Subject: Air-operated ball valves for 4 inch lines

Hello,

We run solvent and wash lines at a coatings plant. We need a quarter-turn ball valve with an air actuator, so that the control room can shut off 4 inch lines. We would buy about 800 a year and can pay up to 2,400 euros each.

The liquids are hydrocarbon solvents and mildly acid wash water, at up to 19 bar and 38 °C, and flow can come from either side. We test the shell at 29 bar. Our air is 5.5 bar at worst and 8 bar at most. If it fails, the valve must shut by itself against full line pressure. The solvents are flammable, so no metal part they touch may hold a static charge. Liquid trapped in a shut valve warms in the sun and must not damage it. A straight, clear way 65 mm across is enough.

The valve goes between ASME B16.5 class 150 raised-face flanges, and must itself measure 229 mm face to face. Nothing may reach more than 150 mm to either side of the pipe's centre line. Overall it may be 530 mm high and 500 mm long. Our hoist takes 50 kg.

The actuator needs an ISO 5211 F10 base with a 22 mm square drive, so that our spares fit. It also takes our NAMUR solenoid valve (G1/4) and our switch box to VDI/VDE 3845 (80 x 30 mm holes, shaft 20 mm high).

It stands outdoors between -15 and 70 °C and is hosed down. It makes about 40 full cycles a day and should run eight years before anyone opens it. Fitters must be able to cure a leak at the shaft, and trim the open and shut positions by 4 degrees either way, with everything in place.

Regards,
Plant engineering

**Design reasoning**

**What the line and the air demand**

1. **Turning the ball.** The ball touches its seat on a circle of about 79 mm, so full line pressure presses it there with 1.9 N/mm² × π × 39.4² = 9.3 kN. With a seat friction of 0.1 and the stem's drag, I allow 90 N m. This is an estimate, still to be tested.

2. **The worst torque is a jam.** At 8 bar the actuator I arrive at below makes 0.8 × π × 60² × 2 × 25 mm = 452 N m. Less 132 N m from its springs, a stuck ball meets 320 N m. Everything between piston and ball must bear that.

**A ball that seals both ways and sheds trapped liquid**

3. **Port 76 mm, ball 120 mm.** A 65 mm port would do, but 76 mm has 37% more area. A full 102 mm port would need a ball of about 161 mm. Seat torque grows with the cube of size, so 82 N m would become about 200 N m and call for a larger actuator.

4. **Floating ball.** A ball on trunnions turns more easily but needs bearings and sprung seats. At 90 N m I don't need them, and the price argues against them. The slot lies along the pipe when the valve is shut, so pressure moves the ball onto the downstream seat.

5. **Two equal PTFE seats with flexing lips.** Each stands on its heel with 1.2 mm of room behind the lip, and is made to overlap the ball by 0.25 mm, which bends the lip back. Notches in the rim let line pressure past the upstream seat. Trapped liquid should lift a lip at 2 to 4 bar over the line (estimate). A 4 mm hole vents the cavity when open.

6. **One-piece body with a screwed end plug.** A body split by a bolted joint needs another ring of screws within the 229 mm. Here the ball enters through a 121 mm pilot, and an M130 x 2 plug closes it. The pipe gasket laps the joint and locks the plug. In cast 316 the wall is thinnest at the corner of the far seat's pocket, 11 mm: at 29 bar, 2.9 × 55 / 11 = 14.5 MPa, where it yields at about 205.

**A stem that can't blow out and can be resealed in place**

7. **Stem in 17-4PH, entered from inside.** Its 34 mm collar can't pass the 22.5 mm hole. At 320 N m the 22 mm round sees 153 MPa in shear, where annealed 316 would yield at about 120. Even if the flats count only as a 16.9 mm round bar they see 338 MPa, against about 420 for this steel.

8. **Packing under a gland plate.** O-rings alone couldn't be tightened in place. Three PTFE rings are squeezed by two M12 nuts, with 5 mm of follower travel left. Two bushes take side load off them.

9. **Sprung plungers** join ball to stem and stem to body, because PTFE would otherwise insulate them.

**An actuator that fits between the lines**

10. **Along the pipe.** Laid across, it would reach 207 mm from the centre line, against 150 allowed.

11. **Two pistons, two racks, one pinion.** One piston with the same torque needs a 170 mm bore and puts 12.4 kN on one side of the pinion. Two 120 mm pistons make 6.2 kN each at 5.5 bar, and their side forces cancel.

12. **Springs shut it.** Each side has 37.2 N/mm, compressed 71 mm when shut: 2.64 kN × 2 × 25 mm = 132 N m, against 90. Open, they give 205 N m. One spring of that rate, 82 mm outside with 7 coils, needs 9.9 mm wire and works to about 925 MPa. With two nested, the outer works to 807 MPa, and both are shot-peened for life.

13. **Air opens it.** At 5.5 bar it makes 311 N m. Less the springs, that leaves 179 N m at the shut end and 106 N m at the open end, where the ball has lost most of its load.

14. **Caps held by long screws.** The caps hold back 2.6 kN each even at rest. With a wire key in a groove, whoever drew the key without a retracting rod would have the cap shot at him. So two M8 x 140 screws hold each cap and also draw it home. They pass through lugs on the housing and lie free along the barrel, which spares deep holes. The springs are fully out after 71 mm + 39 mm of piston stroke = 110 mm, even with the ball jammed open, and the last thread parts only after 124 mm. With the valve open and 8 bar in a spring room, each screw bears (4.1 + 9.0) / 2 = 6.6 kN. That bends the cap's 14 mm lug at about 95 MPa, where the cast alloy yields at about 165.

15. **Stops.** Two M12 bolts meet a cam on the pinion. At 5 degrees beyond either end the pistons still clear caps and each other by 0.5 mm.

16. **Dry spring rooms.** They breathe the solenoid valve's exhaust air through a drilled gallery, so hose water isn't drawn in. This needs a 3/2 valve. A 5/2 valve would add 8 bar to the springs: 452 + 205 = 657 N m on a ball stuck open, more than the stem's flats bear. The plant must confirm its type.

**The gap between valve and actuator**

17. **An open bracket.** Mounting the actuator directly would save 89 mm of height but bury the gland. The bracket is a length of 114.3 x 88.9 x 4.76 mm stainless tube, slotted below. The price settles this: a casting needs a pattern and a weldment needs a jig, while tube needs only sawing and milling. A 17-4PH coupling joins stem to pinion inside it.

**Making 800 a year**

- Body: sand cast 316, which suits its size and number. The seat pocket and plug pilot are turned in one chucking.
- End plug, gland plate: investment cast, so lugs and outline come to size.
- Housing, caps, pistons: gravity die cast A356-T6. An extruded housing would carry its pads along all 266 mm, to be milled away. The barrel's plain wall weighs 2.0 kg in aluminium and 5.3 kg in iron, which helps the hoist limit. Bore and rack teeth are greased against wear.
- Stem, coupling, ball: turned from bar or hollow bar and milled. Follower: turned from bar.
- Pinion: C45, turned, hobbed and nickel plated. Cam: C45, milled and blackened.
- Seats, packing, bushes, stem washer: turned from tube. Rack pads: moulded acetal. Thrust disc, pinion washer: laser cut from sheet.
- Springs: coiled, ground, peened and coated.
- Bought: O-rings, guide rings, plungers, circlip, screws, nuts and sealing washers.

**Order of assembly**

1. Fit the far seat and lower stem bush; pass the stem up from inside.
2. Slide the shut ball onto the tang. Screw in the plug with its seal and seat.
3. Fit packing, follower, studs, gland plate and nuts. Pressure test.
4. In the housing, fit bushes and cam, then the pinion from below; add disc, washer and circlip on top.
5. Turn the pinion to about 135 degrees and push both pistons in together.
6. Add springs and caps; draw each cap home with its two screws, turned in by equal steps.
7. Fit the stop bolts, then the bracket.
8. Put the coupling on the stem and lower the actuator. Stroke it each way to centre it, then tighten the feet and set the stops.

**Check against the brief**

- Price: not costed; to be done against 2,400 euros before release. The tube bracket, floating ball and reduced port serve it.
- Liquids at 19 bar, either way: 316, 17-4PH, PTFE and FKM chosen; seat tightness to be tested.
- Shell at 29 bar: 14.5 MPa in the thinnest wall; to be tested.
- Opens at 5.5 bar, shuts without air: 179 and 132 N m against 90, before friction; to be tested.
- Actuator at 8 bar: rack teeth, coupling and ball slot must still be worked out for 320 N m; to be tested.
- Static, trapped liquid: to be tested.
- Clear way: met, 76 mm against 65.
- Flanges and 229 mm face to face: met, eight 19 mm holes on 190.5 mm, and 127 + 102 mm.
- Side reach: met, 114.5 mm of 150. Height: met, 476 mm of 530. Length: met, 414 mm of 500. The plant's solenoid valve and switch box aren't counted: they have 65 mm beyond the port face and 74 mm above the housing. Their sizes must be asked for.
- Mass: met, 42.8 kg of 50.
- F10 base, 22 mm square, NAMUR and VDI/VDE 3845 faces: met, M10 on a 102 mm circle, G1/4 ports, 80 x 30 mm holes, shaft 20 mm high.
- -15 to 70 °C and hosing: materials chosen for -20 to 80 °C; to be tested.
- Eight years, about 117,000 cycles: to be tested.
- Shaft leak cured in place: met, through the bracket's open ends.
- Trim: met, 5 degrees either way against 4.

**Weak spots**

- The springs have the least torque in hand at the shut end, 132 N m against 90 before friction, and only air holds the valve open.
- The valve's pad has four M8 holes on the F10 circle, not the standard M10. Spare actuators fit the bracket, but not the bare valve.
- Each bracket foot has only 3.1 mm of metal between bolt hole and slot. Its stress in a jam is still to be calculated before release.
- Each cap has only two screws, which must be backed off by equal steps. With one taken right out, the cap can tip and let its springs out sideways. The housing's label must say so; in the model it is still blank. A label alone doesn't close this: each cap needs a second pair of screws, or a catch that holds it when one is out.

design.py (build123d, millimetres) builds the pieces and their assembly, and ends with product, the parts list, where each made piece names the folder of its shop programs. Its other words: bodies: what moves as one, the first standing still; joins: how the copies of a body hold; joints: a tree, each at 0 in the pose drawn; after: joints that move first; holds_by: the pair that keeps a setting, or hand, or load; stops: copies that meet at the end of a range; couples: gears, screws, belts and cables; springs: their two ends; order: each copy with the way it comes from, and how far; show: about six seconds of the product at work; stands: false if it is held, hung or bolted down; mounted: what a wall, door or bench holds; comes_out: pulls right out; yearly: how many are made in a year; spec: the ratings, loads, sizes and flows of such a product; turn: leaves its place by turning. Part 1 of 2:

FILE: design.py
"""Flanged ball valve, NPS 4 Class 150, with a spring-return rack-and-pinion air actuator."""
from math import acos, cos, hypot, pi, radians, sin, sqrt, tan

from build123d import *


BREAK = 0.4  # chamfer on the cut edges that a hand meets

# Valve body, about the ball's centre. Flanges to ASME B16.5 Class 150, NPS 4
FLANGE_R, FLANGE_T, FACE_R, FACE_H = 114.5, 23.9, 78.6, 1.6
SERRATION = 0.47  # spiral groove on the raised faces, 54 to the inch, Ra 5.8; drawn flat
BOLT_CIRCLE, BOLT_HOLE, BOLT_N = 190.5, 19.05, 8
LEFT, RIGHT = -127, 102
LEFT_BACK, RIGHT_BACK = LEFT + FLANGE_T, RIGHT - FLANGE_T
HUB_END = LEFT_BACK + 3.5
BARREL_R, WAIST_R, HUB_R, RIGHT_HUB_R, HUB_BLEND, END_R = 77.5, 57, 77, 78.5, 2.5, 51  # both hubs clear the corners of 5/8 heavy nuts
PAD_X, PAD_Y, PAD_TOP, PAD_T, NECK_X, NECK_Y = 45.5, 58, 104.5, 21, 39, 51
BOSS_X, BOSS_R, BOSS_TOP, BOSS_BOTTOM = -84.5, 18, 75, 70
PIN_AT, PIN_D, PIN_DEEP = (-26, -48), 10, 10  # takes the stop pin of a hand lever
F10 = 102 / sqrt(2)
STUD_Y, STUD_L, STUD_IN = 48, 52, 12
BALL_R, PORT_R, BALL_END, BALL_BLEND, SLOT_W, SLOT_Z, VENT_D = 60, 38, 45.5, 1.5, 14, 47, 4
CAVITY_R, PILOT_R, THREAD_R, THREAD_X, THREAD_PITCH = 63, 60.5, 65, 87, 2  # M130x2. The pipe's gasket seals on the body, and laps and locks the plug
SEAT_R, SEAT_RIM, SEAT_BACK, STEP_X = 55, 54.9, 50, 42
SEAT_LIP, SEAT_NOSE = (38.5, 45.7), (45, 40)  # ends of the conical face, drawn free: the ball bends it back by 0.25, with 0.7 kN on a band of 1.2
HEEL_R, LIP_ROOM, NOTCH_R, NOTCH_DEEP, NOTCH_N = 52, 1.2, 3.175, 0.8, 4
CORD, SEAL_ROOM, SLIDING_ROOM, GROOVE_W, BODY_SEAL_X = 3.5, 2.9, 3.1, 4.8, 62  # the large O-rings are squeezed by 17%, on the pistons by 11%
LUG_R, LUG_W, LUG_X, LUG_TURN = 39, 20, 86, 12  # two lugs in the plug's bore take a slotted bar spanner

# Stem and gland, heights above the ball's centre
STEM_R, STEM_HOLE, STEM_TOP, STEM_FLATS = 11, 22.5, 165.5, 17
COLLAR_R, COLLAR_Z, COLLAR_TOP, RECESS_R, THRUST_T, TANG_Z = 17, 61, 68, 17.4, 1.5, SLOT_Z + 0.4
STEM_BUSH_R, STEM_BUSH_H = 13, 8  # seats of the stem's two bushes, under the packing and in the follower
PLUNGER_D, PLUNGER_L, PLUNGER_NOSE, PLUNGER_X = 4, 7, 0.4, 8  # the ball is pressed in by 0.6 of its stroke of 1
BOX_R, BOX_Z, BOX_LEAD, FILLER_H, RING_H, RING_CONE, RING_N = 16, 80, 1, 3, 5, 2, 3
FOLLOWER_Z = BOX_Z + FILLER_H + RING_N * RING_H
GLAND_Z, GLAND_H, GLAND_R, GLAND_END_R, GLAND_END_H, GLAND_HOLE, STUD_HOLE = 113, 17, 26, 13, 10, 24, 13.5

# Mounting kit
TUBE_W, TUBE_H, TUBE_WALL, TUBE_R, TUBE_L, FOOT_GAP, SHAFT_HOLE = 114.3, 88.9, 4.76, 9.5, 94, 57, 42
COUPLING_R, COUPLING_H, SOCKET_DEEP, SQUARE, SQUARE_R, SQUARE_H = 19, 52, 24, 22, 13.5, 22  # ISO 5211 square 22
STEM_SOCKET_R, SQUARE_SOCKET_R, PLAY = 4.2, 3.3, 0.1

# Actuator, about the crossing of bore and pinion
CASE_R, CASE_X, CASE_Z, BASE, TOP, STOCK = 67, 133, 74, 46, 44.5, 2
LABEL_L, LABEL_H, LABEL_UP = 138, 23, 1.5
STOP_X, STOP_Z, STOP_FACE, STOP_SPOT, STOP_L, STOP_PITCH = 24.5, 44, 61.5, 26, 60, 1.75
STOP_TOP, STOP_STOCK, STOP_DRAFT = STOP_Z + 16, 1, tan(radians(2))
BORE_R, LAND_R = 60, 59.8
GROOVE_R = BORE_R - SEAL_ROOM
EAR_R, EAR_TURN, EAR_H, EAR_T, CAP_SCREW_L = 75, 30, 47, 14, 140  # the caps' screws let the springs out fully before they part; their ends lie free along the barrel
CAP_SHOULDER = CASE_X
GALLERY_Y, GALLERY_D, RIB_R, CROSS_X, CROSS_FACE, RIB_FACE = 68, 5, 8, 110, 82, 75
RELIEF_W, RELIEF_DEEP, RELIEF_LEAD = 5.4, 0.7, 1.6  # the piston O-rings pass the cross holes without touching them
PORT_FACE, PORT_PAD, PORT_PITCH, PORT_D, NAMUR = 85, 24, 24, 13.16, (32, 24)  # NAMUR pad with two G1/4 ports; its 3/2 valve feeds the spring rooms with exhaust air
TOP_HOLES = (80, 30)  # VDI/VDE 3845
LOW_R, LOW_BUSH_H, HIGH_R, HIGH_BUSH_H, BUSH_WALL, LAND_GAP = 28, 7, 17.5, 6, 2, 0.15
THRUST_R, THRUST_Z = 23, 60.5
LEAD_L, LEAD_ANGLE = 1.8, 15  # ISO 3601-2 lead-in for the top O-ring, which comes from below
LEAD_R = HIGH_R + LAND_GAP + LEAD_L * tan(radians(LEAD_ANGLE))
DISC_BORE, DISC_R, DISC_T, SHIM_BORE, SHIM_R, SHIM_T, CLIP_T, CLIP_R = 18, 32, 1.5, 17.7, 25, 1.9, 1.5, 16.5  # circlip DIN 471, 35 x 1.5
CLIP_Z = CASE_Z + DISC_T + SHIM_T
SHAFT_TOP, SHAFT_FLATS, SHAFT_FLATS_H, SHAFT_SLOT = CASE_Z + 20, 27, 11, 4  # VDI/VDE 3845
MODULE, TEETH, FACE_W, BACKLASH, PRESSURE_ANGLE = 2.5, 20, 54, 0.1, 20
PITCH_R, PITCH = MODULE * TEETH / 2, MODULE * pi
STROKE = PITCH_R * pi / 2
SHAFT_END, WAIST, JOURNAL_TOP, END_PLAY = 1.5 - CASE_Z, 21.5, -48, 0.5
LOW_SEAL_Z, HIGH_SEAL_Z, SEAL_W, SEAL_DEEP = -63.5, 70, 3.15, 1.9
CAM_Z, CAM_T, CAM_R, CAM_FACE, CAM_SQUARE, CAM_CORNER, CAM_HEEL, CAM_TOE = 35.5, 12, 33, 24, 36, 6.5, 14, 3
CAM_BEVEL_R = 35  # the toes are bevelled from here, and clear the bore when the pinion is turned on to take the racks
HEAD_X, HEAD_END, SKIRT_END, SKIRT_R, SPRING_X, WELL_R = 52, 70, 86, 50, 62, 43
PISTON_SEAL_X, GUIDE_X, GUIDE_W, GUIDE_T = 57.4, 62.1, 5.6, 1.5
RACK_GAPS, RACK_BACK, WEB_BACK, WEB_W = [k * PITCH for k in range(-6, 3)], 35.5, 57.5, 20
SHOE_X, SHOE_L, SHOE_W, SHOE_R, SHOE_Y, SHOE_PARTING = -24, 34, 14, 3.5, 56, 2.2
SPIGOT_R, SPIGOT_H, PULL_DEEP = 21.5, 10, 12  # centres the inner spring; tapped for drawing the piston out
CAP_X, CAP_SEAL_X, CAP_MOUTH_R, CAP_WELL_R, CAP_FLOOR = 112, 117.5, 52.5, 44, 201
RIM_R, RIM_T, CONE_R, CONE_END_R, CAP_END = 65.5, 9, 55.5, 49, 207
SPRING_L, SPRING_FREE = CAP_FLOOR - SPRING_X, 210
OUTER_SPRING, INNER_SPRING = (82, 9, 7), (58, 6.5, 10.5)  # outside, wire, active coils; both are shot-peened

PIPE_Z = FLANGE_R
ACTUATOR_Z = PIPE_Z + PAD_TOP + TUBE_H + CASE_Z
UP = (Align.CENTER, Align.CENTER, Align.MIN)
DOWN = (Align.CENTER, Align.CENTER, Align.MAX)
ALONG_X = Plane(origin=(0, 0, 0), x_dir=(0, 1, 0), z_dir=(0, 0, -1))  # sketch x is the radius, sketch y runs along X


def section(points):
    """Half section of a round piece from (radius, height) points; a third number rounds that corner."""
    with BuildSketch(mode=Mode.PRIVATE) as half:
        with BuildLine():
            Polyline([p[:2] for p in points], close=True)
        make_face()
        for p in points:
            if len(p) > 2:
                fillet(half.vertices().sort_by_distance((*p[:2], 0))[0], p[2])
    return half.sketch


def turned(points, axis=Axis.Z):
    with BuildPart(mode=Mode.PRIVATE) as piece:
        with BuildSketch(Plane.XZ if axis == Axis.Z else ALONG_X):
            add(section(points))
        revolve(axis=axis)
    return piece.part


def ring(inner, outer, height):
    return turned([(inner, 0), (outer, 0), (outer, height), (inner, height)])


def groove(floor, top, start, width):
    return [(floor, start), (top, start), (top, start + width), (floor, start + width)]


def drilled(d, depth, tap=0, tap_depth=0, broken=False):
    """A blind hole down from z = 0, with the drill's point, and a reamed length or a thread at its major diameter."""
    mouth = [(tap / 2, 0), (tap / 2, -tap_depth), (d / 2, -tap_depth)] if tap else [(d / 2, 0)]
    if broken:
        mouth[:1] = [(tap / 2 + BREAK, 0), (tap / 2, -BREAK)]
    return turned([(0, 0), *mouth, (d / 2, -depth), (0, -depth - d / 2 * tan(radians(20)))])


def seams(part, *old):
    """The seams at which the given solids meet in part."""
    return [e for e in part.edges() if all(min(f.distance_to(e @ 0.4) for f in s.faces()) < 1e-3 for s in old)]


def outermost(part, way):
    """The flat face that lies furthest that way."""
    return part.faces().filter_by(Axis((0, 0, 0), way)).sort_by(Axis((0, 0, 0), way))[-1]


# Blind tapped holes: drill, its depth, thread, its depth
PAD_TAP, STUD_TAP, BASE_TAP, M5_TAP = (6.8, 15, 8, 12.5), (10.2, 18, 12, 15), (8.5, 19, 10, 16), (4.2, 10, 5, 8)
PORT_TAP, PULL_TAP, GALLERY_TAP, SHAFT_TAP = (11.8, 17.5, PORT_D, 13), (6.8, 14.5, 8, PULL_DEEP), 8, (5, 19, 6, 16)
CROSS_TAP = (GALLERY_D, CROSS_FACE - BORE_R + 1, 6, GALLERY_TAP)

BODY_OUTSIDE = [(FACE_R - BREAK, LEFT), (FACE_R, LEFT + BREAK), (FACE_R, LEFT + FACE_H), (FLANGE_R - 1, LEFT + FACE_H), (FLANGE_R, LEFT + FACE_H + 1), (FLANGE_R, LEFT_BACK - BREAK),
                (FLANGE_R - BREAK, LEFT_BACK), (HUB_R, LEFT_BACK), (HUB_R, HUB_END), (WAIST_R, LEFT_BACK + 7, 15), (WAIST_R, -62, 8), (BARREL_R, -48, 18),
                (BARREL_R, RIGHT_BACK - 14), (RIGHT_HUB_R, RIGHT_BACK - 10), (RIGHT_HUB_R, RIGHT_BACK, HUB_BLEND), (FLANGE_R - BREAK, RIGHT_BACK), (FLANGE_R, RIGHT_BACK + BREAK),
                (FLANGE_R, RIGHT - FACE_H - 1), (FLANGE_R - 1, RIGHT - FACE_H), (FACE_R, RIGHT - FACE_H), (FACE_R, RIGHT - BREAK), (FACE_R - BREAK, RIGHT)]
HUB_EDGE = [(HUB_R + BREAK, HUB_END - 2 * BREAK), (HUB_R - 1.5 * BREAK, HUB_END + BREAK / 2)]
BODY_FLARE = [(END_R + 1, LEFT), (END_R, LEFT + 1), (PORT_R, -SEAT_BACK - 14)]
BODY_POCKET = [(PORT_R, -SEAT_BACK - BREAK), (PORT_R + BREAK, -SEAT_BACK), (SEAT_R, -SEAT_BACK), (SEAT_R, -STEP_X - BREAK), (SEAT_R + BREAK, -STEP_X)]
BODY_PILOT = [(PILOT_R, STEP_X - 5), (PILOT_R, THREAD_X - 2.5), (PILOT_R + 0.8, THREAD_X)]
BODY_INSIDE = [*BODY_FLARE, *BODY_POCKET, (CAVITY_R, -STEP_X, 6), (CAVITY_R, STEP_X - 10, 6), *BODY_PILOT, (THREAD_R, THREAD_X), (THREAD_R, RIGHT - BREAK), (THREAD_R + BREAK, RIGHT)]


def waist_boss(height):
    with BuildPart(mode=Mode.PRIVATE) as boss:
        with BuildSketch(Plane.XY.offset(40)):
            SlotCenterPoint((BOSS_X + 25, 0), (BOSS_X, 0), 2 * BOSS_R)
        extrude(amount=height - 40)
        for side in (-1, 1):
            split(bisect_by=Plane((0, 0, height - 0.1), z_dir=(0, side * tan(radians(1.5)), 1)), keep=Keep.BOTTOM)
    return boss.part


def body_blank():
    """The casting's outside, with stock on the pad. Pad, neck and bosses are drafted from the parting at y = 0."""
    barrel = turned([(0, LEFT), *BODY_OUTSIDE, (0, RIGHT)], Axis.X)
    with BuildPart(mode=Mode.PRIVATE) as neck:
        with BuildSketch(Plane.XZ):
            with Locations((0, 40)):
                Rectangle(2 * NECK_X, PAD_TOP - 50, align=(Align.CENTER, Align.MIN))
        extrude(amount=NECK_Y, both=True, taper=1.5)
        fillet([e for e in neck.edges().filter_by(Axis.Z) if abs(e.center().Y) > 1], 12)
    with BuildPart(mode=Mode.PRIVATE) as pad:
        with BuildSketch(Plane.XZ):
            with Locations((0, PAD_TOP - PAD_T - 1)):
                Rectangle(2 * PAD_X + 2, PAD_T + 5.5, align=(Align.CENTER, Align.MIN))
        extrude(amount=PAD_Y, both=True, taper=1.2)
        fillet([e for e in pad.edges().filter_by(Axis.Z) if abs(e.center().Y) > 1], 6)
    bosses = {BOSS_TOP: waist_boss(BOSS_TOP), BOSS_BOTTOM: waist_boss(BOSS_BOTTOM).rotate(Axis.X, 180)}
    with BuildPart(mode=Mode.PRIVATE) as blank:
        add(barrel)
        for height, boss in bosses.items():
            add(boss)
            fillet([e for e in seams(blank.part, barrel, boss) if abs(e.center().Z) < height - 2], 3)
        add(neck.part)
        fillet(seams(blank.part, barrel, neck.part), 4)
        add(pad.part)
        fillet(seams(blank.part, neck.part, pad.part), 3)
    return blank.part


def make_body():
    r, deep = BOLT_HOLE / 2, FLANGE_T - FACE_H
    bolt_hole = turned([(0, 0), (r + BREAK, 0), (r, BREAK), (r, deep - BREAK), (r + BREAK, deep), (0, deep)])
    with BuildPart() as body:
        add(body_blank())
        with Locations((0, 0, PAD_TOP)):
            Box(2 * PAD_X + 10, 2 * PAD_Y + 10, 10, align=UP, mode=Mode.SUBTRACT)
        chamfer(outermost(body.part, (0, 0, 1)).edges(), BREAK)
        add(turned([*HUB_EDGE, (HUB_R + BREAK, HUB_END + BREAK)], Axis.X), mode=Mode.SUBTRACT)
        add(turned([(0, LEFT), *BODY_INSIDE, (0, RIGHT)], Axis.X), mode=Mode.SUBTRACT)
        with Locations(Plane.YZ.offset(LEFT + FACE_H), Plane.ZY.offset(FACE_H - RIGHT)):
            with PolarLocations(BOLT_CIRCLE / 2, BOLT_N, 180 / BOLT_N):
                add(bolt_hole, mode=Mode.SUBTRACT)
        add(turned([(0, 50), (RECESS_R, 50), (RECESS_R, COLLAR_TOP + THRUST_T), (STEM_HOLE / 2, COLLAR_TOP + THRUST_T), (STEM_HOLE / 2, BOX_Z - STEM_BUSH_H),
                    (STEM_BUSH_R, BOX_Z - STEM_BUSH_H), (STEM_BUSH_R, BOX_Z - 0.5), (STEM_BUSH_R + 0.5, BOX_Z),
                    (BOX_R, BOX_Z), (BOX_R, PAD_TOP - BOX_LEAD), (BOX_R + BOX_LEAD, PAD_TOP), (0, PAD_TOP)]), mode=Mode.SUBTRACT)
        holes = drilled(*PAD_TAP), drilled(*STUD_TAP), drilled(PIN_D, PIN_DEEP)
        with Locations((0, 0, PAD_TOP)):
            with GridLocations(F10, F10, 2, 2):
                add(holes[0], mode=Mode.SUBTRACT)
            with GridLocations(0, 2 * STUD_Y, 1, 2):
                add(holes[1], mode=Mode.SUBTRACT)
            with Locations(PIN_AT):
                add(holes[2], mode=Mode.SUBTRACT)
    return body.part


PLUG_R = PILOT_R - 0.1
PLUG_OUTSIDE = [(PLUG_R - 1, STEP_X), (PLUG_R, STEP_X + 3), (PLUG_R, THREAD_X), (THREAD_R - 1.3, THREAD_X), (THREAD_R, THREAD_X + 1.3), (THREAD_R, RIGHT - 0.5), (THREAD_R - 0.5, RIGHT)]
PLUG_POCKET = [(SEAT_R + 0.5, STEP_X), (SEAT_R, STEP_X + 0.5), (SEAT_R, SEAT_BACK), (PORT_R, SEAT_BACK)]
PLUG_FLARE = [(PORT_R, SEAT_BACK + 6), (END_R, RIGHT - 1), (END_R + 1, RIGHT)]
PLUG_GROOVE = groove(PILOT_R - SEAL_ROOM, PILOT_R, BODY_SEAL_X - GROOVE_W / 2, GROOVE_W)


def with_lugs(sleeve):
    with BuildPart(mode=Mode.PRIVATE) as lugs:
        with BuildSketch(Plane.XY.offset(SEAT_BACK + 4)):
            with PolarLocations(LUG_R, 2, LUG_TURN):
                RectangleRounded(14, LUG_W, 1, align=(Align.MIN, Align.CENTER))
        extrude(amount=LUG_X - SEAT_BACK - 4)
    with BuildPart(mode=Mode.PRIVATE) as plug:
        add([sleeve, lugs.part])
        fillet(seams(plug.part, sleeve, lugs.part), 1)
    return plug.part


def make_end_plug():
    sleeve = with_lugs(turned(PLUG_OUTSIDE + (PLUG_POCKET + PLUG_FLARE)[::-1]))
    with BuildPart() as plug:
        add(sleeve)
        add(turned(PLUG_GROOVE), mode=Mode.SUBTRACT)
    return plug.part


def make_ball():
    """The port runs along Y, the slot along X."""
    with BuildPart() as ball:
        Sphere(BALL_R, rotation=(90, 90, 0))
        Box(3 * BALL_R, 2 * BALL_END, 3 * BALL_R, mode=Mode.INTERSECT)
        fillet(ball.faces().filter_by(Plane.XZ).edges(), BALL_BLEND)  # spares the seats
        Cylinder(PORT_R, 2 * BALL_R, rotation=(90, 0, 0), mode=Mode.SUBTRACT)
        with Locations((0, 0, SLOT_Z)):
            Box(2 * BALL_R, SLOT_W, BALL_R, align=UP, mode=Mode.SUBTRACT)
        Cylinder(VENT_D / 2, BALL_R, align=UP, mode=Mode.SUBTRACT)  # relieves the cavity when open
    return ball.part


SEAT_HEEL = [(SEAT_RIM, SEAT_BACK - 0.6), (SEAT_RIM - 0.6, SEAT_BACK)]
SEAT_RELIEF = [(HEEL_R, SEAT_BACK), (SEAT_LIP[0], SEAT_BACK - LIP_ROOM)]
NOTCH_CIRCLE = SEAT_RIM - NOTCH_DEEP + NOTCH_R


def make_seat():
    """It stands on its heel, and its lip is a spring: the ball lays it back, and a few bar too many in the cavity lift it off."""
    with BuildPart() as seat:
        add(turned([SEAT_LIP, SEAT_NOSE, (SEAT_RIM, SEAT_NOSE[1]), *SEAT_HEEL, *SEAT_RELIEF]))
        with PolarLocations(NOTCH_CIRCLE, NOTCH_N, 180 / NOTCH_N):  # line pressure passes round the upstream seat, so that only the other one is loaded
            Cylinder(NOTCH_R, SEAT_BACK, align=UP, mode=Mode.SUBTRACT)
    return seat.part


STEM_OUTSIDE = [(COLLAR_R - 0.5, TANG_Z), (COLLAR_R, TANG_Z + 0.5), (COLLAR_R, COLLAR_TOP), (STEM_R, COLLAR_TOP), (STEM_R, STEM_TOP - 1), (STEM_R - 1, STEM_TOP)]
STEM_FLATS_Z, PLUNGER_Z = STEM_TOP - SOCKET_DEEP - 1, (COLLAR_Z + COLLAR_TOP) / 2
PLUNGER_DRILL, PLUNGER_REAM = (PLUNGER_D - 0.2, PLUNGER_L + 0.5), PLUNGER_D - 0.03
PLUNGERS = [Location((0, COLLAR_R, PLUNGER_Z), (-90, 0, 0)), Location((PLUNGER_X, 0, TANG_Z), (180, 0, 0))]


def flats(across, z, height):
    """What a mill takes away to leave two flats that face along Y."""
    with BuildPart(mode=Mode.PRIVATE) as cut:
        with Locations((0, across / 2 + 10, z), (0, -across / 2 - 10, z)):
            Box(60, 20, height, align=UP)
    return cut.part


def make_stem():
    hole = drilled(*PLUNGER_DRILL, PLUNGER_REAM, PLUNGER_L)
    with BuildPart() as stem:
        add(turned([(0, TANG_Z), *STEM_OUTSIDE, (0, STEM_TOP)]))
        add(flats(SLOT_W - PLAY, TANG_Z, COLLAR_Z - TANG_Z), mode=Mode.SUBTRACT)
        add(flats(STEM_FLATS - PLAY, STEM_FLATS_Z, SOCKET_DEEP + 1), mode=Mode.SUBTRACT)
        with Locations(*PLUNGERS):
            add(hole, mode=Mode.SUBTRACT)
    return stem.part


def make_thrust_washer():
    return ring(STEM_R + 0.05, BOX_R, THRUST_T)


STEM_BUSH = (STEM_R + 0.07, STEM_BUSH_R - 0.02, STEM_BUSH_H - 0.2)


def make_stem_bush():
    return ring(*STEM_BUSH)


FILLER = [(STEM_R + 0.05, 0), (BOX_R - 0.05, 0), (BOX_R - 0.05, FILLER_H + RING_CONE - 0.02), (STEM_R + 0.05, FILLER_H + 0.02)]
PACKING = [(STEM_R, 0), (BOX_R, RING_CONE), (BOX_R, RING_H + RING_CONE), (STEM_R, RING_H)]
FOLLOWER_H, FOLLOWER_BORE = GLAND_Z - FOLLOWER_Z, STEM_HOLE / 2
FOLLOWER_OUTSIDE = [(FOLLOWER_BORE, (FOLLOWER_BORE - STEM_R) * RING_CONE / (BOX_R - STEM_R)), (BOX_R - 0.1, RING_CONE - 0.04), (BOX_R - 0.1, FOLLOWER_H - 3.5),
                    (BOX_R + 2.5, FOLLOWER_H - 3.5), (BOX_R + 2.5, FOLLOWER_H - 1), (BOX_R + 1.5, FOLLOWER_H)]
FOLLOWER_SEAT = [(STEM_BUSH_R + 0.5, FOLLOWER_H), (STEM_BUSH_R, FOLLOWER_H - 0.5), (STEM_BUSH_R, FOLLOWER_H - STEM_BUSH_H), (FOLLOWER_BORE, FOLLOWER_H - STEM_BUSH_H)]


def make_filler_ring():
    return turned(FILLER)


def make_packing_ring():
    return turned(PACKING)


def make_follower():
    return turned(FOLLOWER_OUTSIDE + FOLLOWER_SEAT)


def gland_blank():
    lean = (GLAND_R - GLAND_END_R) / STUD_Y
    wide, rise = sqrt(1 - lean**2), GLAND_H - GLAND_END_H
    with BuildPart(mode=Mode.PRIVATE) as plate:
        with BuildSketch():
            Polygon((GLAND_R * wide, GLAND_R * lean), (GLAND_END_R * wide, STUD_Y + GLAND_END_R * lean), (0, STUD_Y), (0, 0), align=None)
            mirror(about=Plane.YZ)
            mirror(about=Plane.XZ)
            Circle(GLAND_R)
            with GridLocations(0, 2 * STUD_Y, 1, 2):
                Circle(GLAND_END_R)
        extrude(amount=GLAND_H)
        with BuildSketch(Plane.YZ):
            Polygon((BOX_R + 3, 0), (STUD_Y + GLAND_END_R, 0), (STUD_Y + GLAND_END_R, rise), (STUD_Y, rise), align=None)
            mirror(about=Plane.YZ)
        extrude(amount=GLAND_R, both=True, mode=Mode.SUBTRACT)
        fillet(plate.edges().group_by(Axis.Z)[-1], 1)
    return plate.part


def make_gland_plate():
    with BuildPart() as plate:
        add(gland_blank())
        Cylinder(GLAND_HOLE / 2, GLAND_H, align=UP, mode=Mode.SUBTRACT)
        with GridLocations(0, 2 * STUD_Y, 1, 2):
            Cylinder(STUD_HOLE / 2, GLAND_H, align=UP, mode=Mode.SUBTRACT)
    return plate.part


FOOT_HOLE, BASE_HOLE = 9, 11


def make_bracket():
    with BuildPart() as bracket:
        with BuildSketch(Plane.XZ):
            with Locations((0, TUBE_H / 2)):
                RectangleRounded(TUBE_W, TUBE_H, TUBE_R)
                RectangleRounded(TUBE_W - 2 * TUBE_WALL, TUBE_H - 2 * TUBE_WALL, TUBE_R - TUBE_WALL, mode=Mode.SUBTRACT)
            Rectangle(FOOT_GAP, 3 * TUBE_WALL, mode=Mode.SUBTRACT)
        extrude(amount=TUBE_L / 2, both=True)
        with GridLocations(F10, F10, 2, 2):
            Cylinder(FOOT_HOLE / 2, TUBE_WALL, align=UP, mode=Mode.SUBTRACT)
        with Locations((0, 0, TUBE_H)):
            Cylinder(SHAFT_HOLE / 2, TUBE_WALL, align=DOWN, mode=Mode.SUBTRACT)
            with GridLocations(F10, F10, 2, 2):
                Cylinder(BASE_HOLE / 2, TUBE_WALL, align=DOWN, mode=Mode.SUBTRACT)
    return bracket.part


COUPLING_TOP, STEM_SOCKET_L = COUPLING_H + SQUARE_H, 2 * STEM_R + 0.4
COUPLING_OUTSIDE = [(COUPLING_R - 0.5, 0), (COUPLING_R, 0.5), (COUPLING_R, COUPLING_H - 0.5), (COUPLING_R - 0.5, COUPLING_H), (SQUARE_R, COUPLING_H),
                    (SQUARE_R, COUPLING_TOP - 1), (SQUARE_R - 1, COUPLING_TOP)]


def make_coupling():
    square = flats(SQUARE - PLAY, COUPLING_H, SQUARE_H)
    with BuildPart() as coupling:
        add(turned([(0, 0), *COUPLING_OUTSIDE, (0, COUPLING_TOP)]))
        add([square, square.rotate(Axis.Z, 90)], mode=Mode.SUBTRACT)
        with BuildSketch():
            RectangleRounded(STEM_SOCKET_L, STEM_FLATS, STEM_SOCKET_R)
        extrude(amount=SOCKET_DEEP, mode=Mode.SUBTRACT)
    return coupling.part


def block(z0, x0, y0, z1, x1, y1, corner, at=(0, 0)):
    """A drafted block with round corners between two heights, by its half sizes at each."""
    with BuildPart(mode=Mode.PRIVATE) as lump:
        for z, x, y in ((z0, x0, y0), (z1, x1, y1)):
            with BuildSketch(Plane((*at, z))):
                RectangleRounded(2 * x, 2 * y, corner)
        loft(ruled=True)
    return lump.part


def housing_blank():
    """The casting's outside, parted at z = 0, with stock on its ends, its two pads and the port face."""
    with BuildPart(mode=Mode.PRIVATE) as barrel:
        with BuildSketch(Plane.YZ) as face:
            with Locations(Rot(0, 0, 90)):
                Circle(CASE_R)
            Polygon((55, -RIB_R - 3), (RIB_FACE + 1, -RIB_R), (RIB_FACE + 1.5, 0), (RIB_FACE + 1, RIB_R), (55, RIB_R + 3), align=None)  # carries the gallery
            fillet([v for v in face.vertices() if v.X > 60 and abs(v.Y) > 1], 3)
        extrude(amount=CASE_X + 2 * STOCK, both=True)
    top = block(25, TOP + 7, TOP + 8, CASE_Z + STOCK, TOP - 0.5, TOP - 0.5, 4)
    base = block(-CASE_Z - STOCK, BASE - 0.5, BASE - 0.5, -18, BASE + 4, BASE + 15, 5)
    with BuildPart(mode=Mode.PRIVATE) as stops:
        with BuildSketch(Plane.XZ.offset(20)) as face:
            Polygon((-STOP_X - 18, 5), (STOP_X + 18, 5), (STOP_X + 15.5, STOP_TOP), (-STOP_X - 15.5, STOP_TOP), align=None)
            fillet(face.vertices().group_by(Axis.Y)[-1], 15)
        extrude(amount=STOP_FACE)
        split(bisect_by=Plane((0, -STOP_FACE - STOP_STOCK, STOP_TOP), z_dir=(0, -1, STOP_DRAFT)), keep=Keep.BOTTOM)
        fillet(stops.faces().sort_by(Axis.Y)[0].edges().filter_by(lambda e: e.center().Z > 10), 2.5)
    with BuildPart(mode=Mode.PRIVATE) as label:
        with BuildSketch(Plane.XZ):
            SlotOverall(LABEL_L, LABEL_H)
        extrude(amount=CASE_R + 5)
        Cylinder(CASE_R + LABEL_UP, 2 * CASE_X, rotation=(0, 90, 0), mode=Mode.INTERSECT)
    depth = (PORT_FACE + STOCK + 0.5 - 44) / 2
    port_pad = [block(0, PORT_PAD, depth, z, PORT_PAD - abs(z) / 30, depth - abs(z) / 30, 3, (0, 44 + depth)) for z in (-38, 14)]
    cross_bosses = [block(0, 8, 6, z, 7.75, 5.75, 2, (x, CROSS_FACE - 6)) for x in (-CROSS_X, CROSS_X) for z in (-7, 7)]
    with BuildPart(mode=Mode.PRIVATE) as blank:
        add([barrel.part, top, base])
        for lump in (top, base):
            fillet(seams(blank.part, barrel.part, lump), 4)
        shell = blank.part
        add(stops.part)
        fillet([e for e in seams(blank.part, shell, stops.part) if e.center().Y < -30 and e.center().Z > 15], 2)
        add([label.part, *port_pad, *cross_bosses])
    return blank.part


def cap_ear(side, half):
    """A lug for a cap screw, cast with the housing and drafted from its parting; its end is cut."""
    with BuildPart(mode=Mode.PRIVATE) as ear:
        add(block(0, 13, 17.5, half * EAR_H, 11.5, 16, 3, (side * (CASE_X - 7), half * 57.5)))
        split(bisect_by=Plane((side * CASE_X, 0, 0), z_dir=(side, 0, 0)), keep=Keep.BOTTOM)
        chamfer(outermost(ear.part, (side, 0, 0)).edges(), BREAK)
    return ear.part


HOUSING_INSIDE = [(BORE_R + 0.8, -CASE_X), (BORE_R, 2 - CASE_X), (BORE_R, CASE_X - 2), (BORE_R + 0.8, CASE_X)]
RELIEF = [(BORE_R - 0.1, RELIEF_W / 2 + RELIEF_LEAD), (BORE_R + RELIEF_DEEP, RELIEF_W / 2)]
RELIEFS = [[(r, x + w) for r, w in RELIEF] + [(r, x - w) for r, w in RELIEF[::-1]] for x in (-CROSS_X, CROSS_X)]
PORT_Z = (0, -PORT_PITCH)  # port B meets the gallery to the spring rooms, port A the room between the pistons


def make_housing():
    base_hole, m5_hole, port, cross_hole = drilled(*BASE_TAP), drilled(*M5_TAP, broken=True), drilled(*PORT_TAP, broken=True), drilled(*CROSS_TAP)
    stop_hole = turned([(0, 5), (STOP_SPOT / 2, 5), (STOP_SPOT / 2, 0), (6, 0), (6, -35), (0, -35)])
    low, high = LOW_BUSH_H - CASE_Z, THRUST_Z + HIGH_BUSH_H
    with BuildPart() as housing:
        add(housing_blank())
        Box(2 * CASE_X, 2 * PORT_FACE, 2 * CASE_Z, mode=Mode.INTERSECT)
        for way in ((1, 0, 0), (-1, 0, 0), (0, 1, 0), (0, 0, 1), (0, 0, -1)):
            chamfer(outermost(housing.part, way).edges(), BREAK)
        add([cap_ear(side, half) for side in (-1, 1) for half in (-1, 1)])
        add([turned(p, Axis.X) for p in ([(0, -CASE_X), *HOUSING_INSIDE, (0, CASE_X)], *RELIEFS)], mode=Mode.SUBTRACT)
        add(turned([(0, -CASE_Z), (LOW_R + BUSH_WALL + BREAK, -CASE_Z), (LOW_R + BUSH_WALL, BREAK - CASE_Z), (LOW_R + BUSH_WALL, low), (LOW_R + LAND_GAP, low), (LOW_R + LAND_GAP, 0),
                    (THRUST_R + 0.5, 0), (THRUST_R + 0.5, THRUST_Z), (HIGH_R + BUSH_WALL, THRUST_Z), (HIGH_R + BUSH_WALL, high), (LEAD_R, high), (HIGH_R + LAND_GAP, high + LEAD_L),
                    (HIGH_R + LAND_GAP, CASE_Z - BREAK), (HIGH_R + LAND_GAP + BREAK, CASE_Z), (0, CASE_Z)]), mode=Mode.SUBTRACT)
        with Locations(Plane.YX.offset(CASE_Z)):
            with GridLocations(F10, F10, 2, 2):
                add(base_hole, mode=Mode.SUBTRACT)
        with Locations(Plane.XY.offset(CASE_Z)):
            with GridLocations(*TOP_HOLES, 2, 2):
                add(m5_hole, mode=Mode.SUBTRACT)
        with Locations(Plane.XZ.offset(STOP_FACE)):
            with Locations((-STOP_X, STOP_Z), (STOP_X, STOP_Z)):
                add(stop_hole, mode=Mode.SUBTRACT)
        chamfer([e for e in housing.edges().filter_by(GeomType.ELLIPSE) if e.is_closed], BREAK)  # the spot faces' rims
        with Locations(Plane((0, PORT_FACE, 0), x_dir=(-1, 0, 0), z_dir=(0, 1, 0))):
            with Locations(*[(0, z) for z in PORT_Z]):
                add(port, mode=Mode.SUBTRACT)
            with Locations((0, PORT_Z[1])):
                Cylinder(3, 40, align=DOWN, mode=Mode.SUBTRACT)
            with Locations((0, -PORT_PITCH / 2)):
                with GridLocations(*NAMUR, 2, 2):
                    add(m5_hole, mode=Mode.SUBTRACT)
        with Locations((0, GALLERY_Y, 0)):
            Cylinder(GALLERY_D / 2, 2 * CASE_X, rotation=(0, 90, 0), mode=Mode.SUBTRACT)
        for side in (-1, 1):
            with Locations(Plane((side * CASE_X, GALLERY_Y, 0), z_dir=(side, 0, 0))):
                Cylinder(3, GALLERY_TAP, align=DOWN, mode=Mode.SUBTRACT)
            with Locations(Plane((side * CROSS_X, CROSS_FACE, 0), z_dir=(0, 1, 0))):
                add(cross_hole, mode=Mode.SUBTRACT)
        with Locations(Plane.YZ):
            with PolarLocations(EAR_R, 2, EAR_TURN):
                Cylinder(4, 2 * CASE_X, mode=Mode.SUBTRACT)  # the ears' threads, M8
    return housing.part


CAP_SPIGOT = [(LAND_R - 0.8, CAP_X), (LAND_R, CAP_X + 2), (LAND_R, CAP_SHOULDER), (RIM_R - BREAK, CAP_SHOULDER), (RIM_R, CAP_SHOULDER + BREAK)]
CAP_OUTSIDE = [(RIM_R - 0.3, CASE_X + RIM_T, 5), (CONE_R, CASE_X + RIM_T + 1, 3), (CONE_END_R, CAP_END, 5)]
CAP_INSIDE = [(SPIGOT_R - 1, CAP_FLOOR - SPIGOT_H, 2), (SPIGOT_R, CAP_FLOOR, 1), (CAP_WELL_R, CAP_FLOOR, 2.5), (CAP_MOUTH_R - 1.5, CASE_X, 20), (CAP_MOUTH_R, CAP_X)]
CAP_GROOVE = groove(GROOVE_R, BORE_R, CAP_SEAL_X - GROOVE_W / 2, GROOVE_W)


def make_cap():
    ear = block(CAP_SHOULDER, 16.25, 10, CAP_SHOULDER + EAR_T, 15.85, 9.6, 2, (67.75, 0))
    with BuildPart() as cap:
        add(turned([*CAP_SPIGOT, *CAP_OUTSIDE, (0, CAP_END), (0, CAP_FLOOR - SPIGOT_H), *CAP_INSIDE]))
        add(turned(CAP_GROOVE), mode=Mode.SUBTRACT)
        add([ear.rotate(Axis.Z, EAR_TURN + turn) for turn in (0, 180)])
        with PolarLocations(EAR_R, 2, EAR_TURN):
            Cylinder(4.5, CAP_END, align=UP, mode=Mode.SUBTRACT)
    return cap.part


PISTON_RIM = [(LAND_R - 0.45, HEAD_X), (LAND_R, HEAD_X + 1.5), (LAND_R, HEAD_END), (SKIRT_R, HEAD_END), (SKIRT_R, SKIRT_END)]
PISTON_WELL = [(WELL_R + 1.2, SKIRT_END), (WELL_R, SPRING_X, 1.5), (SPIGOT_R, SPRING_X, 1), (SPIGOT_R - 1, SPRING_X + SPIGOT_H, 2), (0, SPRING_X + SPIGOT_H)]
GUIDE_R = BORE_R - GUIDE_T - 0.05
PISTON_GROOVES = [groove(BORE_R - SLIDING_ROOM, BORE_R, PISTON_SEAL_X - GROOVE_W / 2, GROOVE_W), groove(GUIDE_R, BORE_R, GUIDE_X - 0.1, GUIDE_W + 0.2)]
RACK_END, RACK_FACE_END, RACK_TIP = RACK_GAPS[0], RACK_GAPS[-1] + PITCH, PITCH_R - MODULE


def piston_arm():
    """The T-section arm as cast, drafted towards its tip; its face and back are machined."""
    face, back, half, web = 1.2 - RACK_TIP, -WEB_BACK - 1.2, FACE_W / 2, WEB_W / 2
    with BuildPart(mode=Mode.PRIVATE) as arm:
        for x, g in ((RACK_END, 0), (HEAD_X + 2, 1.6)):
            with BuildSketch(Plane.YZ.offset(x)) as tee:
                Polygon((face + g, half + g), (-RACK_BACK - g, half + g), (-RACK_BACK - g, web + g), (back - g, web + g), (back - g, -web - g),
                        (-RACK_BACK - g, -web - g), (-RACK_BACK - g, -half - g), (face + g, -half - g), align=None)
                fillet([v for v in tee.vertices() if abs(v.X + RACK_BACK + g) < 0.01], 3)
        loft(ruled=True)
    return arm.part


def make_piston():
    slope, root = tan(radians(PRESSURE_ANGLE)), 1.25 * MODULE
    gap = (PITCH / 2 + BACKLASH) / 2
    with BuildPart() as piston:
        add(piston_arm())
        with Locations((0, -WEB_BACK, 0)):
            Box(3 * HEAD_X, 5, 2 * FACE_W, align=(Align.CENTER, Align.MAX, Align.CENTER), mode=Mode.SUBTRACT)
        with Locations((RACK_FACE_END, -RACK_TIP, 0)):
            Box(3 * HEAD_X, 5, 2 * FACE_W, align=(Align.MAX, Align.MIN, Align.CENTER), mode=Mode.SUBTRACT)
        add(turned([(0, HEAD_X), *PISTON_RIM, *PISTON_WELL], Axis.X))
        add([turned(g, Axis.X) for g in PISTON_GROOVES], mode=Mode.SUBTRACT)
        with BuildSketch():
            with Locations(*[(x, -PITCH_R) for x in RACK_GAPS]):
                Polygon((slope * root - gap, -root), (gap - slope * root, -root), (gap + slope * root, root), (-gap - slope * root, root), align=None)
        extrude(amount=FACE_W, both=True, mode=Mode.SUBTRACT)
        with BuildSketch(Plane.XZ.offset(SHOE_Y)):
            with Locations((SHOE_X, 0)):
                RectangleRounded(SHOE_L + 0.2, SHOE_W + 0.2, SHOE_R)
        extrude(amount=5, mode=Mode.SUBTRACT)
        add(Plane.YZ.offset(SPRING_X + SPIGOT_H) * drilled(*PULL_TAP), mode=Mode.SUBTRACT)
    return piston.part


def make_rack_pad():
    with BuildPart() as pad:
        with BuildSketch(Plane.XY.offset(SHOE_PARTING)):
            RectangleRounded(SHOE_L, SHOE_W, SHOE_R)
        extrude(amount=SHOE_PARTING, both=True, taper=1)
        with Locations((0, 0, -SHOE_Y)):
            Cylinder(BORE_R - 0.05, 2 * SHOE_L, rotation=(0, 90, 0), mode=Mode.INTERSECT)
    return pad.part


LOW_JOURNAL, HIGH_JOURNAL, TIP_R, CAM_TOP = LOW_R - 0.12, HIGH_R - 0.09, PITCH_R + MODULE, CAM_Z + CAM_T
PINION_OUTSIDE = [(LOW_JOURNAL - 0.5, SHAFT_END), (LOW_JOURNAL, SHAFT_END + 0.5), (LOW_JOURNAL, JOURNAL_TOP - 2), (TIP_R, JOURNAL_TOP), (WAIST, JOURNAL_TOP),
                  (WAIST, -FACE_W / 2), (TIP_R, -FACE_W / 2), (TIP_R, FACE_W / 2), (WAIST, FACE_W / 2), (WAIST, CAM_TOP - 1),
                  (WAIST - 1, CAM_TOP), (HIGH_JOURNAL, CAM_TOP), (HIGH_JOURNAL, SHAFT_TOP - 0.5), (HIGH_JOURNAL - 0.5, SHAFT_TOP)]
PINION_GROOVES = [groove(LOW_R - SEAL_DEEP - 0.05, LOW_R, LOW_SEAL_Z - SEAL_W / 2, SEAL_W), groove(HIGH_R - SEAL_DEEP - 0.05, HIGH_R, HIGH_SEAL_Z - SEAL_W / 2, SEAL_W),
                  groove(CLIP_R, HIGH_R, CLIP_Z - 0.1, CLIP_T + 0.1)]


def tooth_gap():
    """The gap between two involute teeth, about +X."""
    angle = radians(PRESSURE_ANGLE)
    base, root = PITCH_R * cos(angle), PITCH_R - 1.25 * MODULE
    half = (PITCH / 2 + BACKLASH) / 2 / PITCH_R - tan(angle) + angle
    turns = [(r, half + tan(acos(base / r)) - acos(base / r)) for r in (base + (TIP_R + 0.5 - base) * (k / 6) ** 2 for k in range(7))]
    flank = [(r * cos(a), r * sin(a)) for r, a in turns]
    with BuildSketch(mode=Mode.PRIVATE) as gap:
        with BuildLine():
            Spline(flank)
            Polyline((root, 0), (root, root * half), flank[0])
            Line(flank[-1], (flank[-1][0], 0))
            mirror(about=Plane.XZ)
        make_face()
    return gap.sketch


def make_pinion():
    gap, squares = tooth_gap(), [flats(CAM_SQUARE - 2 * PLAY, CAM_Z, CAM_T), flats(SHAFT_FLATS, SHAFT_TOP - SHAFT_FLATS_H, SHAFT_FLATS_H)]
    hole = drilled(*SHAFT_TAP)
    with BuildPart() as pinion:
        add(turned([(0, SHAFT_END), *PINION_OUTSIDE, (0, SHAFT_TOP)]))
        add([turned(g) for g in PINION_GROOVES] + squares + [s.rotate(Axis.Z, 90) for s in squares], mode=Mode.SUBTRACT)
        with BuildSketch():
            with PolarLocations(0, TEETH, 180 / TEETH):
                add(gap)
        extrude(amount=FACE_W / 2, both=True, mode=Mode.SUBTRACT)
        with Locations((0, 0, SHAFT_TOP)):
            Box(SHAFT_SLOT, 2 * HIGH_R, SHAFT_SLOT, align=DOWN, mode=Mode.SUBTRACT)  # lies as the ball's port does
            add(hole, mode=Mode.SUBTRACT)
        with BuildSketch(Plane.XY.offset(SHAFT_END)):
            RectangleRounded(SQUARE, SQUARE, SQUARE_SOCKET_R)
        extrude(amount=SOCKET_DEEP, mode=Mode.SUBTRACT)
    return pinion.part


def make_stop_cam():  # each flat takes the tip of its bolt; it fits either way up
    lobe = section([(-CAM_FACE, -CAM_FACE, CAM_HEEL), (CAM_R, -CAM_FACE, CAM_TOE), (CAM_R, CAM_R, CAM_R), (-CAM_FACE, CAM_R, CAM_TOE)])
    with BuildPart() as cam:
        with BuildSketch():
            add(lobe)
            RectangleRounded(CAM_SQUARE, CAM_SQUARE, CAM_CORNER, mode=Mode.SUBTRACT)
        extrude(amount=CAM_T)
        add(turned([(0, 0), (CAM_BEVEL_R, 0), (CAM_BEVEL_R + CAM_T / 2, CAM_T / 2), (CAM_BEVEL_R, CAM_T), (0, CAM_T)]), mode=Mode.INTERSECT)
    return cam.part


TOP_BUSH_FLANGE = THRUST_Z - CAM_TOP - END_PLAY
TOP_BUSH = [(HIGH_R + 0.5, 0), (THRUST_R, 0), (THRUST_R, TOP_BUSH_FLANGE), (HIGH_R + BUSH_WALL + 0.03, TOP_BUSH_FLANGE), (HIGH_R + BUSH_WALL + 0.03, TOP_BUSH_FLANGE + HIGH_BUSH_H - 1),
            (HIGH_R + BUSH_WALL - 0.4, TOP_BUSH_FLANGE + HIGH_BUSH_H - 0.3), (HIGH_R, TOP_BUSH_FLANGE + HIGH_BUSH_H - 0.3), (HIGH_R, 1.2)]
LOW_BUSH = [(LOW_R + 0.4, 0), (LOW_R + BUSH_WALL + 0.05, 0), (LOW_R + BUSH_WALL + 0.05, LOW_BUSH_H - 0.7), (LOW_R + BUSH_WALL - 0.4, LOW_BUSH_H), (LOW_R, LOW_BUSH_H), (LOW_R, 1)]


def make_top_bush():
    return turned(TOP_BUSH)


def make_bottom_bush():
    return turned(LOW_BUSH)


def make_thrust_disc():
    return ring(DISC_BORE, DISC_R, DISC_T)


def make_pinion_washer():
    return ring(SHIM_BORE, SHIM_R, SHIM_T)


def make_outer_spring():
    return ring(OUTER_SPRING[0] / 2 - OUTER_SPRING[1], OUTER_SPRING[0] / 2, SPRING_L)


def make_inner_spring():
    return ring(INNER_SPRING[0] / 2 - INNER_SPRING[1], INNER_SPRING[0] / 2, SPRING_L)


# Bought parts
def hexagon(across, height):
    edge = across * 0.089
    with BuildPart(mode=Mode.PRIVATE) as head:
        with BuildSketch():
            RegularPolygon(across / 2, 6, major_radius=False)
        extrude(amount=height)
        add(turned([(0, 0), (across / 2 - 0.01, 0), (across * 0.6, edge * 0.8), (across * 0.6, height - edge * 0.8), (across / 2 - 0.01, height), (0, height)]), mode=Mode.INTERSECT)
    return head.part


def make_rod(d, length):
    return turned([(0, 0), (d / 2, 0), (d / 2, 0.6 - length), (d / 2 - 0.6, -length), (0, -length)])


def make_bolt(d, length, across, height):
    return hexagon(across, height) + make_rod(d, length)


def make_nut(d, across, height):
    return hexagon(across, height) - Cylinder(d / 2, 3 * height)


def make_grub_screw():
    with BuildPart() as screw:
        add(make_rod(6, 6))
        with BuildSketch():
            RegularPolygon(1.5, 6, major_radius=False)
        extrude(amount=-2, mode=Mode.SUBTRACT)
    return screw.part


def make_o_ring(bore, cord):
    return Torus((bore + cord) / 2, cord / 2)


def make_guide_ring():
    return ring(GUIDE_R, GUIDE_R + GUIDE_T, GUIDE_W) - Box(2, BORE_R, 3 * GUIDE_W, align=(Align.CENTER, Align.MIN, Align.CENTER))


def make_circlip():
    with BuildPart() as clip:
        with BuildSketch():
            with Locations((0, 0.8)):
                Circle(CLIP_R + 3.1)
            with Locations((0, -10)):
                Rectangle(15, CLIP_R, align=(Align.CENTER, Align.MAX))
            Circle(CLIP_R + 5.6, mode=Mode.INTERSECT)
            Circle(CLIP_R, mode=Mode.SUBTRACT)
            Rectangle(5, 2 * CLIP_R, align=(Align.CENTER, Align.MAX), mode=Mode.SUBTRACT)
            with Locations((-5, -19), (5, -19)):
                Circle(1.25, mode=Mode.SUBTRACT)
        extrude(amount=CLIP_T)
    return clip.part


def make_plunger():
    return turned([(0, -PLUNGER_L), (PLUNGER_D / 2, -PLUNGER_L), (PLUNGER_D / 2, -0.25), (PLUNGER_D / 2 - 0.25, 0), (0, 0)]) + Pos(0, 0, PLUNGER_NOSE - 1.5) * Sphere(1.5)

if __name__ == "__main__":
    valve, pad, drive = Pos(0, 0, PIPE_Z), Pos(0, 0, PIPE_Z + PAD_TOP), Pos(0, 0, ACTUATOR_Z)
    along, front = Plane.YZ.location, Plane.XZ.location
    ends = [drive, drive * Rot(0, 0, 180)]
    caps = [ends[0] * along, ends[1] * along * Rot(0, 0, 180 - 2 * EAR_TURN)]  # the screws of both lie on the same two lines, clear of stops and ports
    ears = [c * p * Pos(0, 0, CAP_SHOULDER + EAR_T) for c in caps for p in PolarLocations(EAR_R, 2, EAR_TURN).locations]
    corners, studs = GridLocations(F10, F10, 2, 2).locations, GridLocations(0, 2 * STUD_Y, 1, 2).locations
    feet = [pad * c * Pos(0, 0, TUBE_WALL) for c in corners]
    roof = [pad * c * Pos(0, 0, TUBE_H - TUBE_WALL) * Rot(180, 0, 0) for c in corners]
    stops = [drive * front * Pos(side * STOP_X, STOP_Z, 0) for side in (1, -1)]
    grubs = [drive * Plane((s * CASE_X, GALLERY_Y, 0), z_dir=(s, 0, 0)).location for s in (1, -1)]
    grubs += [drive * Plane((s * CROSS_X, CROSS_FACE, 0), z_dir=(0, 1, 0)).location for s in (1, -1)]
    seat, packing, cap, piston, rack_pad = make_seat(), make_packing_ring(), make_cap(), make_piston(), make_rack_pad()
    sealing_washer, thin_nut = ring(6, 12, 2.5), make_nut(12, 18, 6)
    assembly = Compound(children=[
        valve * make_body(),  # Body-1
        valve * along * make_end_plug(),  # End plug-1
        valve * along * Pos(0, 0, BODY_SEAL_X) * make_o_ring(115, CORD),  # Body seal-1
        *[valve * Rot(0, side * 90, 0) * seat for side in (-1, 1)],  # Seat
        valve * make_ball(),  # Ball-1
        valve * make_stem(),  # Stem-1
        *[valve * p * make_plunger() for p in PLUNGERS],  # Antistatic plunger
        valve * Pos(0, 0, COLLAR_TOP) * make_thrust_washer(),  # Stem thrust washer-1
        *[valve * Pos(0, 0, z - STEM_BUSH_H) * make_stem_bush() for z in (BOX_Z, GLAND_Z)],  # Stem bush
        valve * Pos(0, 0, BOX_Z) * make_filler_ring(),  # Packing filler ring-1
        *[valve * Pos(0, 0, BOX_Z + FILLER_H + k * RING_H) * packing for k in range(RING_N)],  # Packing ring
        valve * Pos(0, 0, FOLLOWER_Z) * make_follower(),  # Gland follower-1
        valve * Pos(0, 0, GLAND_Z) * make_gland_plate(),  # Gland plate-1
        *[pad * s * Pos(0, 0, STUD_L - STUD_IN) * make_rod(12, STUD_L) for s in studs],  # Gland stud, thread lock
        *[valve * s * Pos(0, 0, GLAND_Z + GLAND_H) * Rot(0, 0, 15) * make_nut(12, 21, 12.3) for s in studs],  # Gland nut
        pad * make_bracket(),  # Bracket-1
        *[f * ring(4.2, 8, 1.6) for f in feet],  # Foot washer
        *[f * Pos(0, 0, 1.6) * make_bolt(8, 16, 13, 5.3) for f in feet],  # Foot bolt, thread lock
        *[r * ring(5.25, 10, 2) for r in roof],  # Base washer
        *[r * Pos(0, 0, 2) * make_bolt(10, 20, 16, 6.4) for r in roof],  # Base bolt, thread lock
        valve * Pos(0, 0, STEM_TOP - SOCKET_DEEP) * make_coupling(),  # Coupling-1
        drive * make_housing(),  # Housing-1
        drive * make_pinion(),  # Pinion-1
        drive * Pos(0, 0, CAM_Z) * make_stop_cam(),  # Stop cam-1
        drive * Pos(0, 0, THRUST_Z - TOP_BUSH_FLANGE) * make_top_bush(),  # Top bush-1
        drive * Pos(0, 0, -CASE_Z) * make_bottom_bush(),  # Bottom bush-1
        drive * Pos(0, 0, HIGH_SEAL_Z) * make_o_ring(31, 2.5),  # Top O-ring-1
        drive * Pos(0, 0, LOW_SEAL_Z) * make_o_ring(52, 2.5),  # Bottom O-ring-1
        drive * Pos(0, 0, CASE_Z) * make_thrust_disc(),  # Thrust disc-1
        drive * Pos(0, 0, CASE_Z + DISC_T) * make_pinion_washer(),  # Pinion washer-1
        drive * Pos(0, 0, CLIP_Z) * Rot(0, 0, 110) * make_circlip(),  # Circlip-1
        *[e * piston for e in ends],  # Piston
        *[e * along * Pos(0, 0, PISTON_SEAL_X) * make_o_ring(113.5, CORD) for e in ends],  # Piston O-ring
        *[e * along * Pos(0, 0, GUIDE_X) * make_guide_ring() for e in ends],  # Guide ring
        *[e * front * Pos(SHOE_X, 0, SHOE_Y) * rack_pad for e in ends],  # Rack pad
        *[e * along * Pos(0, 0, SPRING_X) * make_outer_spring() for e in ends],  # Outer spring
        *[e * along * Pos(0, 0, SPRING_X) * make_inner_spring() for e in ends],  # Inner spring
        *[c * cap for c in caps],  # Spring cap
        *[e * along * Pos(0, 0, CAP_SEAL_X) * make_o_ring(114, CORD) for e in ends],  # Cap O-ring
        *[s * ring(4.2, 8, 1.6) for s in ears],  # Cap washer
        *[s * Pos(0, 0, 1.6) * make_bolt(8, CAP_SCREW_L, 13, 5.3) for s in ears],  # Cap screw, thread lock
        *[s * Pos(0, 0, STOP_FACE) * sealing_washer for s in stops],  # Stop washer
        *[s * Pos(0, 0, STOP_FACE + 2.5) * thin_nut for s in stops],  # Stop nut
        *[s * Pos(0, 0, CAM_FACE + STOP_L) * make_bolt(12, STOP_L, 18, 7.5) for s in stops],  # Stop bolt
        *[g * make_grub_screw() for g in grubs],  # Gallery plug, thread lock
    ])


def made(name, material, finish, **more):
    return {name: {"folder": name.lower().replace(" ", "_"), "material": material, "finish": finish, **more}}


def bought(name, what, finish="stainless steel", material="stainless steel 304", **more):  # yellow ones come bare and are painted over with the actuator
    return {name: {"bought": what, "material": material, "finish": finish, **more}}


def copies(name, *numbers):
    return [f"{name}-{n}" for n in numbers or (1, 2)]


def put(names, way, travel):
    return {"put": [names] if isinstance(names, str) else names, "from": way, "travel": travel}


def thread(male, d, pitch, start, end):
    return [{"male": male, "d": d, "pitch": pitch, "from": start, "to": end}]


SS316, ALLOY, ACETAL, STEEL, YELLOW = "stainless steel 316", "aluminium A356", "acetal (POM)", "stainless steel", "#f2d824 paint"
STRONG = "stainless steel 17-4PH"  # bar aged to H1150, 725 MPa: bears the actuator's stall torque at 8 bar
SEALING_WASHER = "thread sealing washer M12, 24 x 2.5, stainless with a bonded NBR lip"
NBR, FKM = ({"finish": "black rubber", "material": f"rubber {kind}"} for kind in ("NBR", "FKM"))
FOOT_BOLT, BASE_BOLT, STUD, GRUB, CAP_SCREW = (f"{name}, thread lock" for name in ("Foot bolt", "Base bolt", "Gland stud", "Gallery plug", "Cap screw"))
ABOVE, BELOW, AHEAD, BEHIND, SIDES = [0, 0, 1], [0, 0, -1], [0, -1, 0], [0, 1, 0], {1: [1, 0, 0], 2: [-1, 0, 0]}
FOUR = (1, 2, 3, 4)
# A stop bolt moves its end of the turn by 5 degrees for 1.6 in or 2.1 out. At half turn it can run in to the cam, or out of its nut
STOP_IN, STOP_OUT = CAM_FACE + STOP_X - 5.4 - hypot(CAM_FACE, CAM_FACE), STOP_FACE + 9 - CAM_FACE
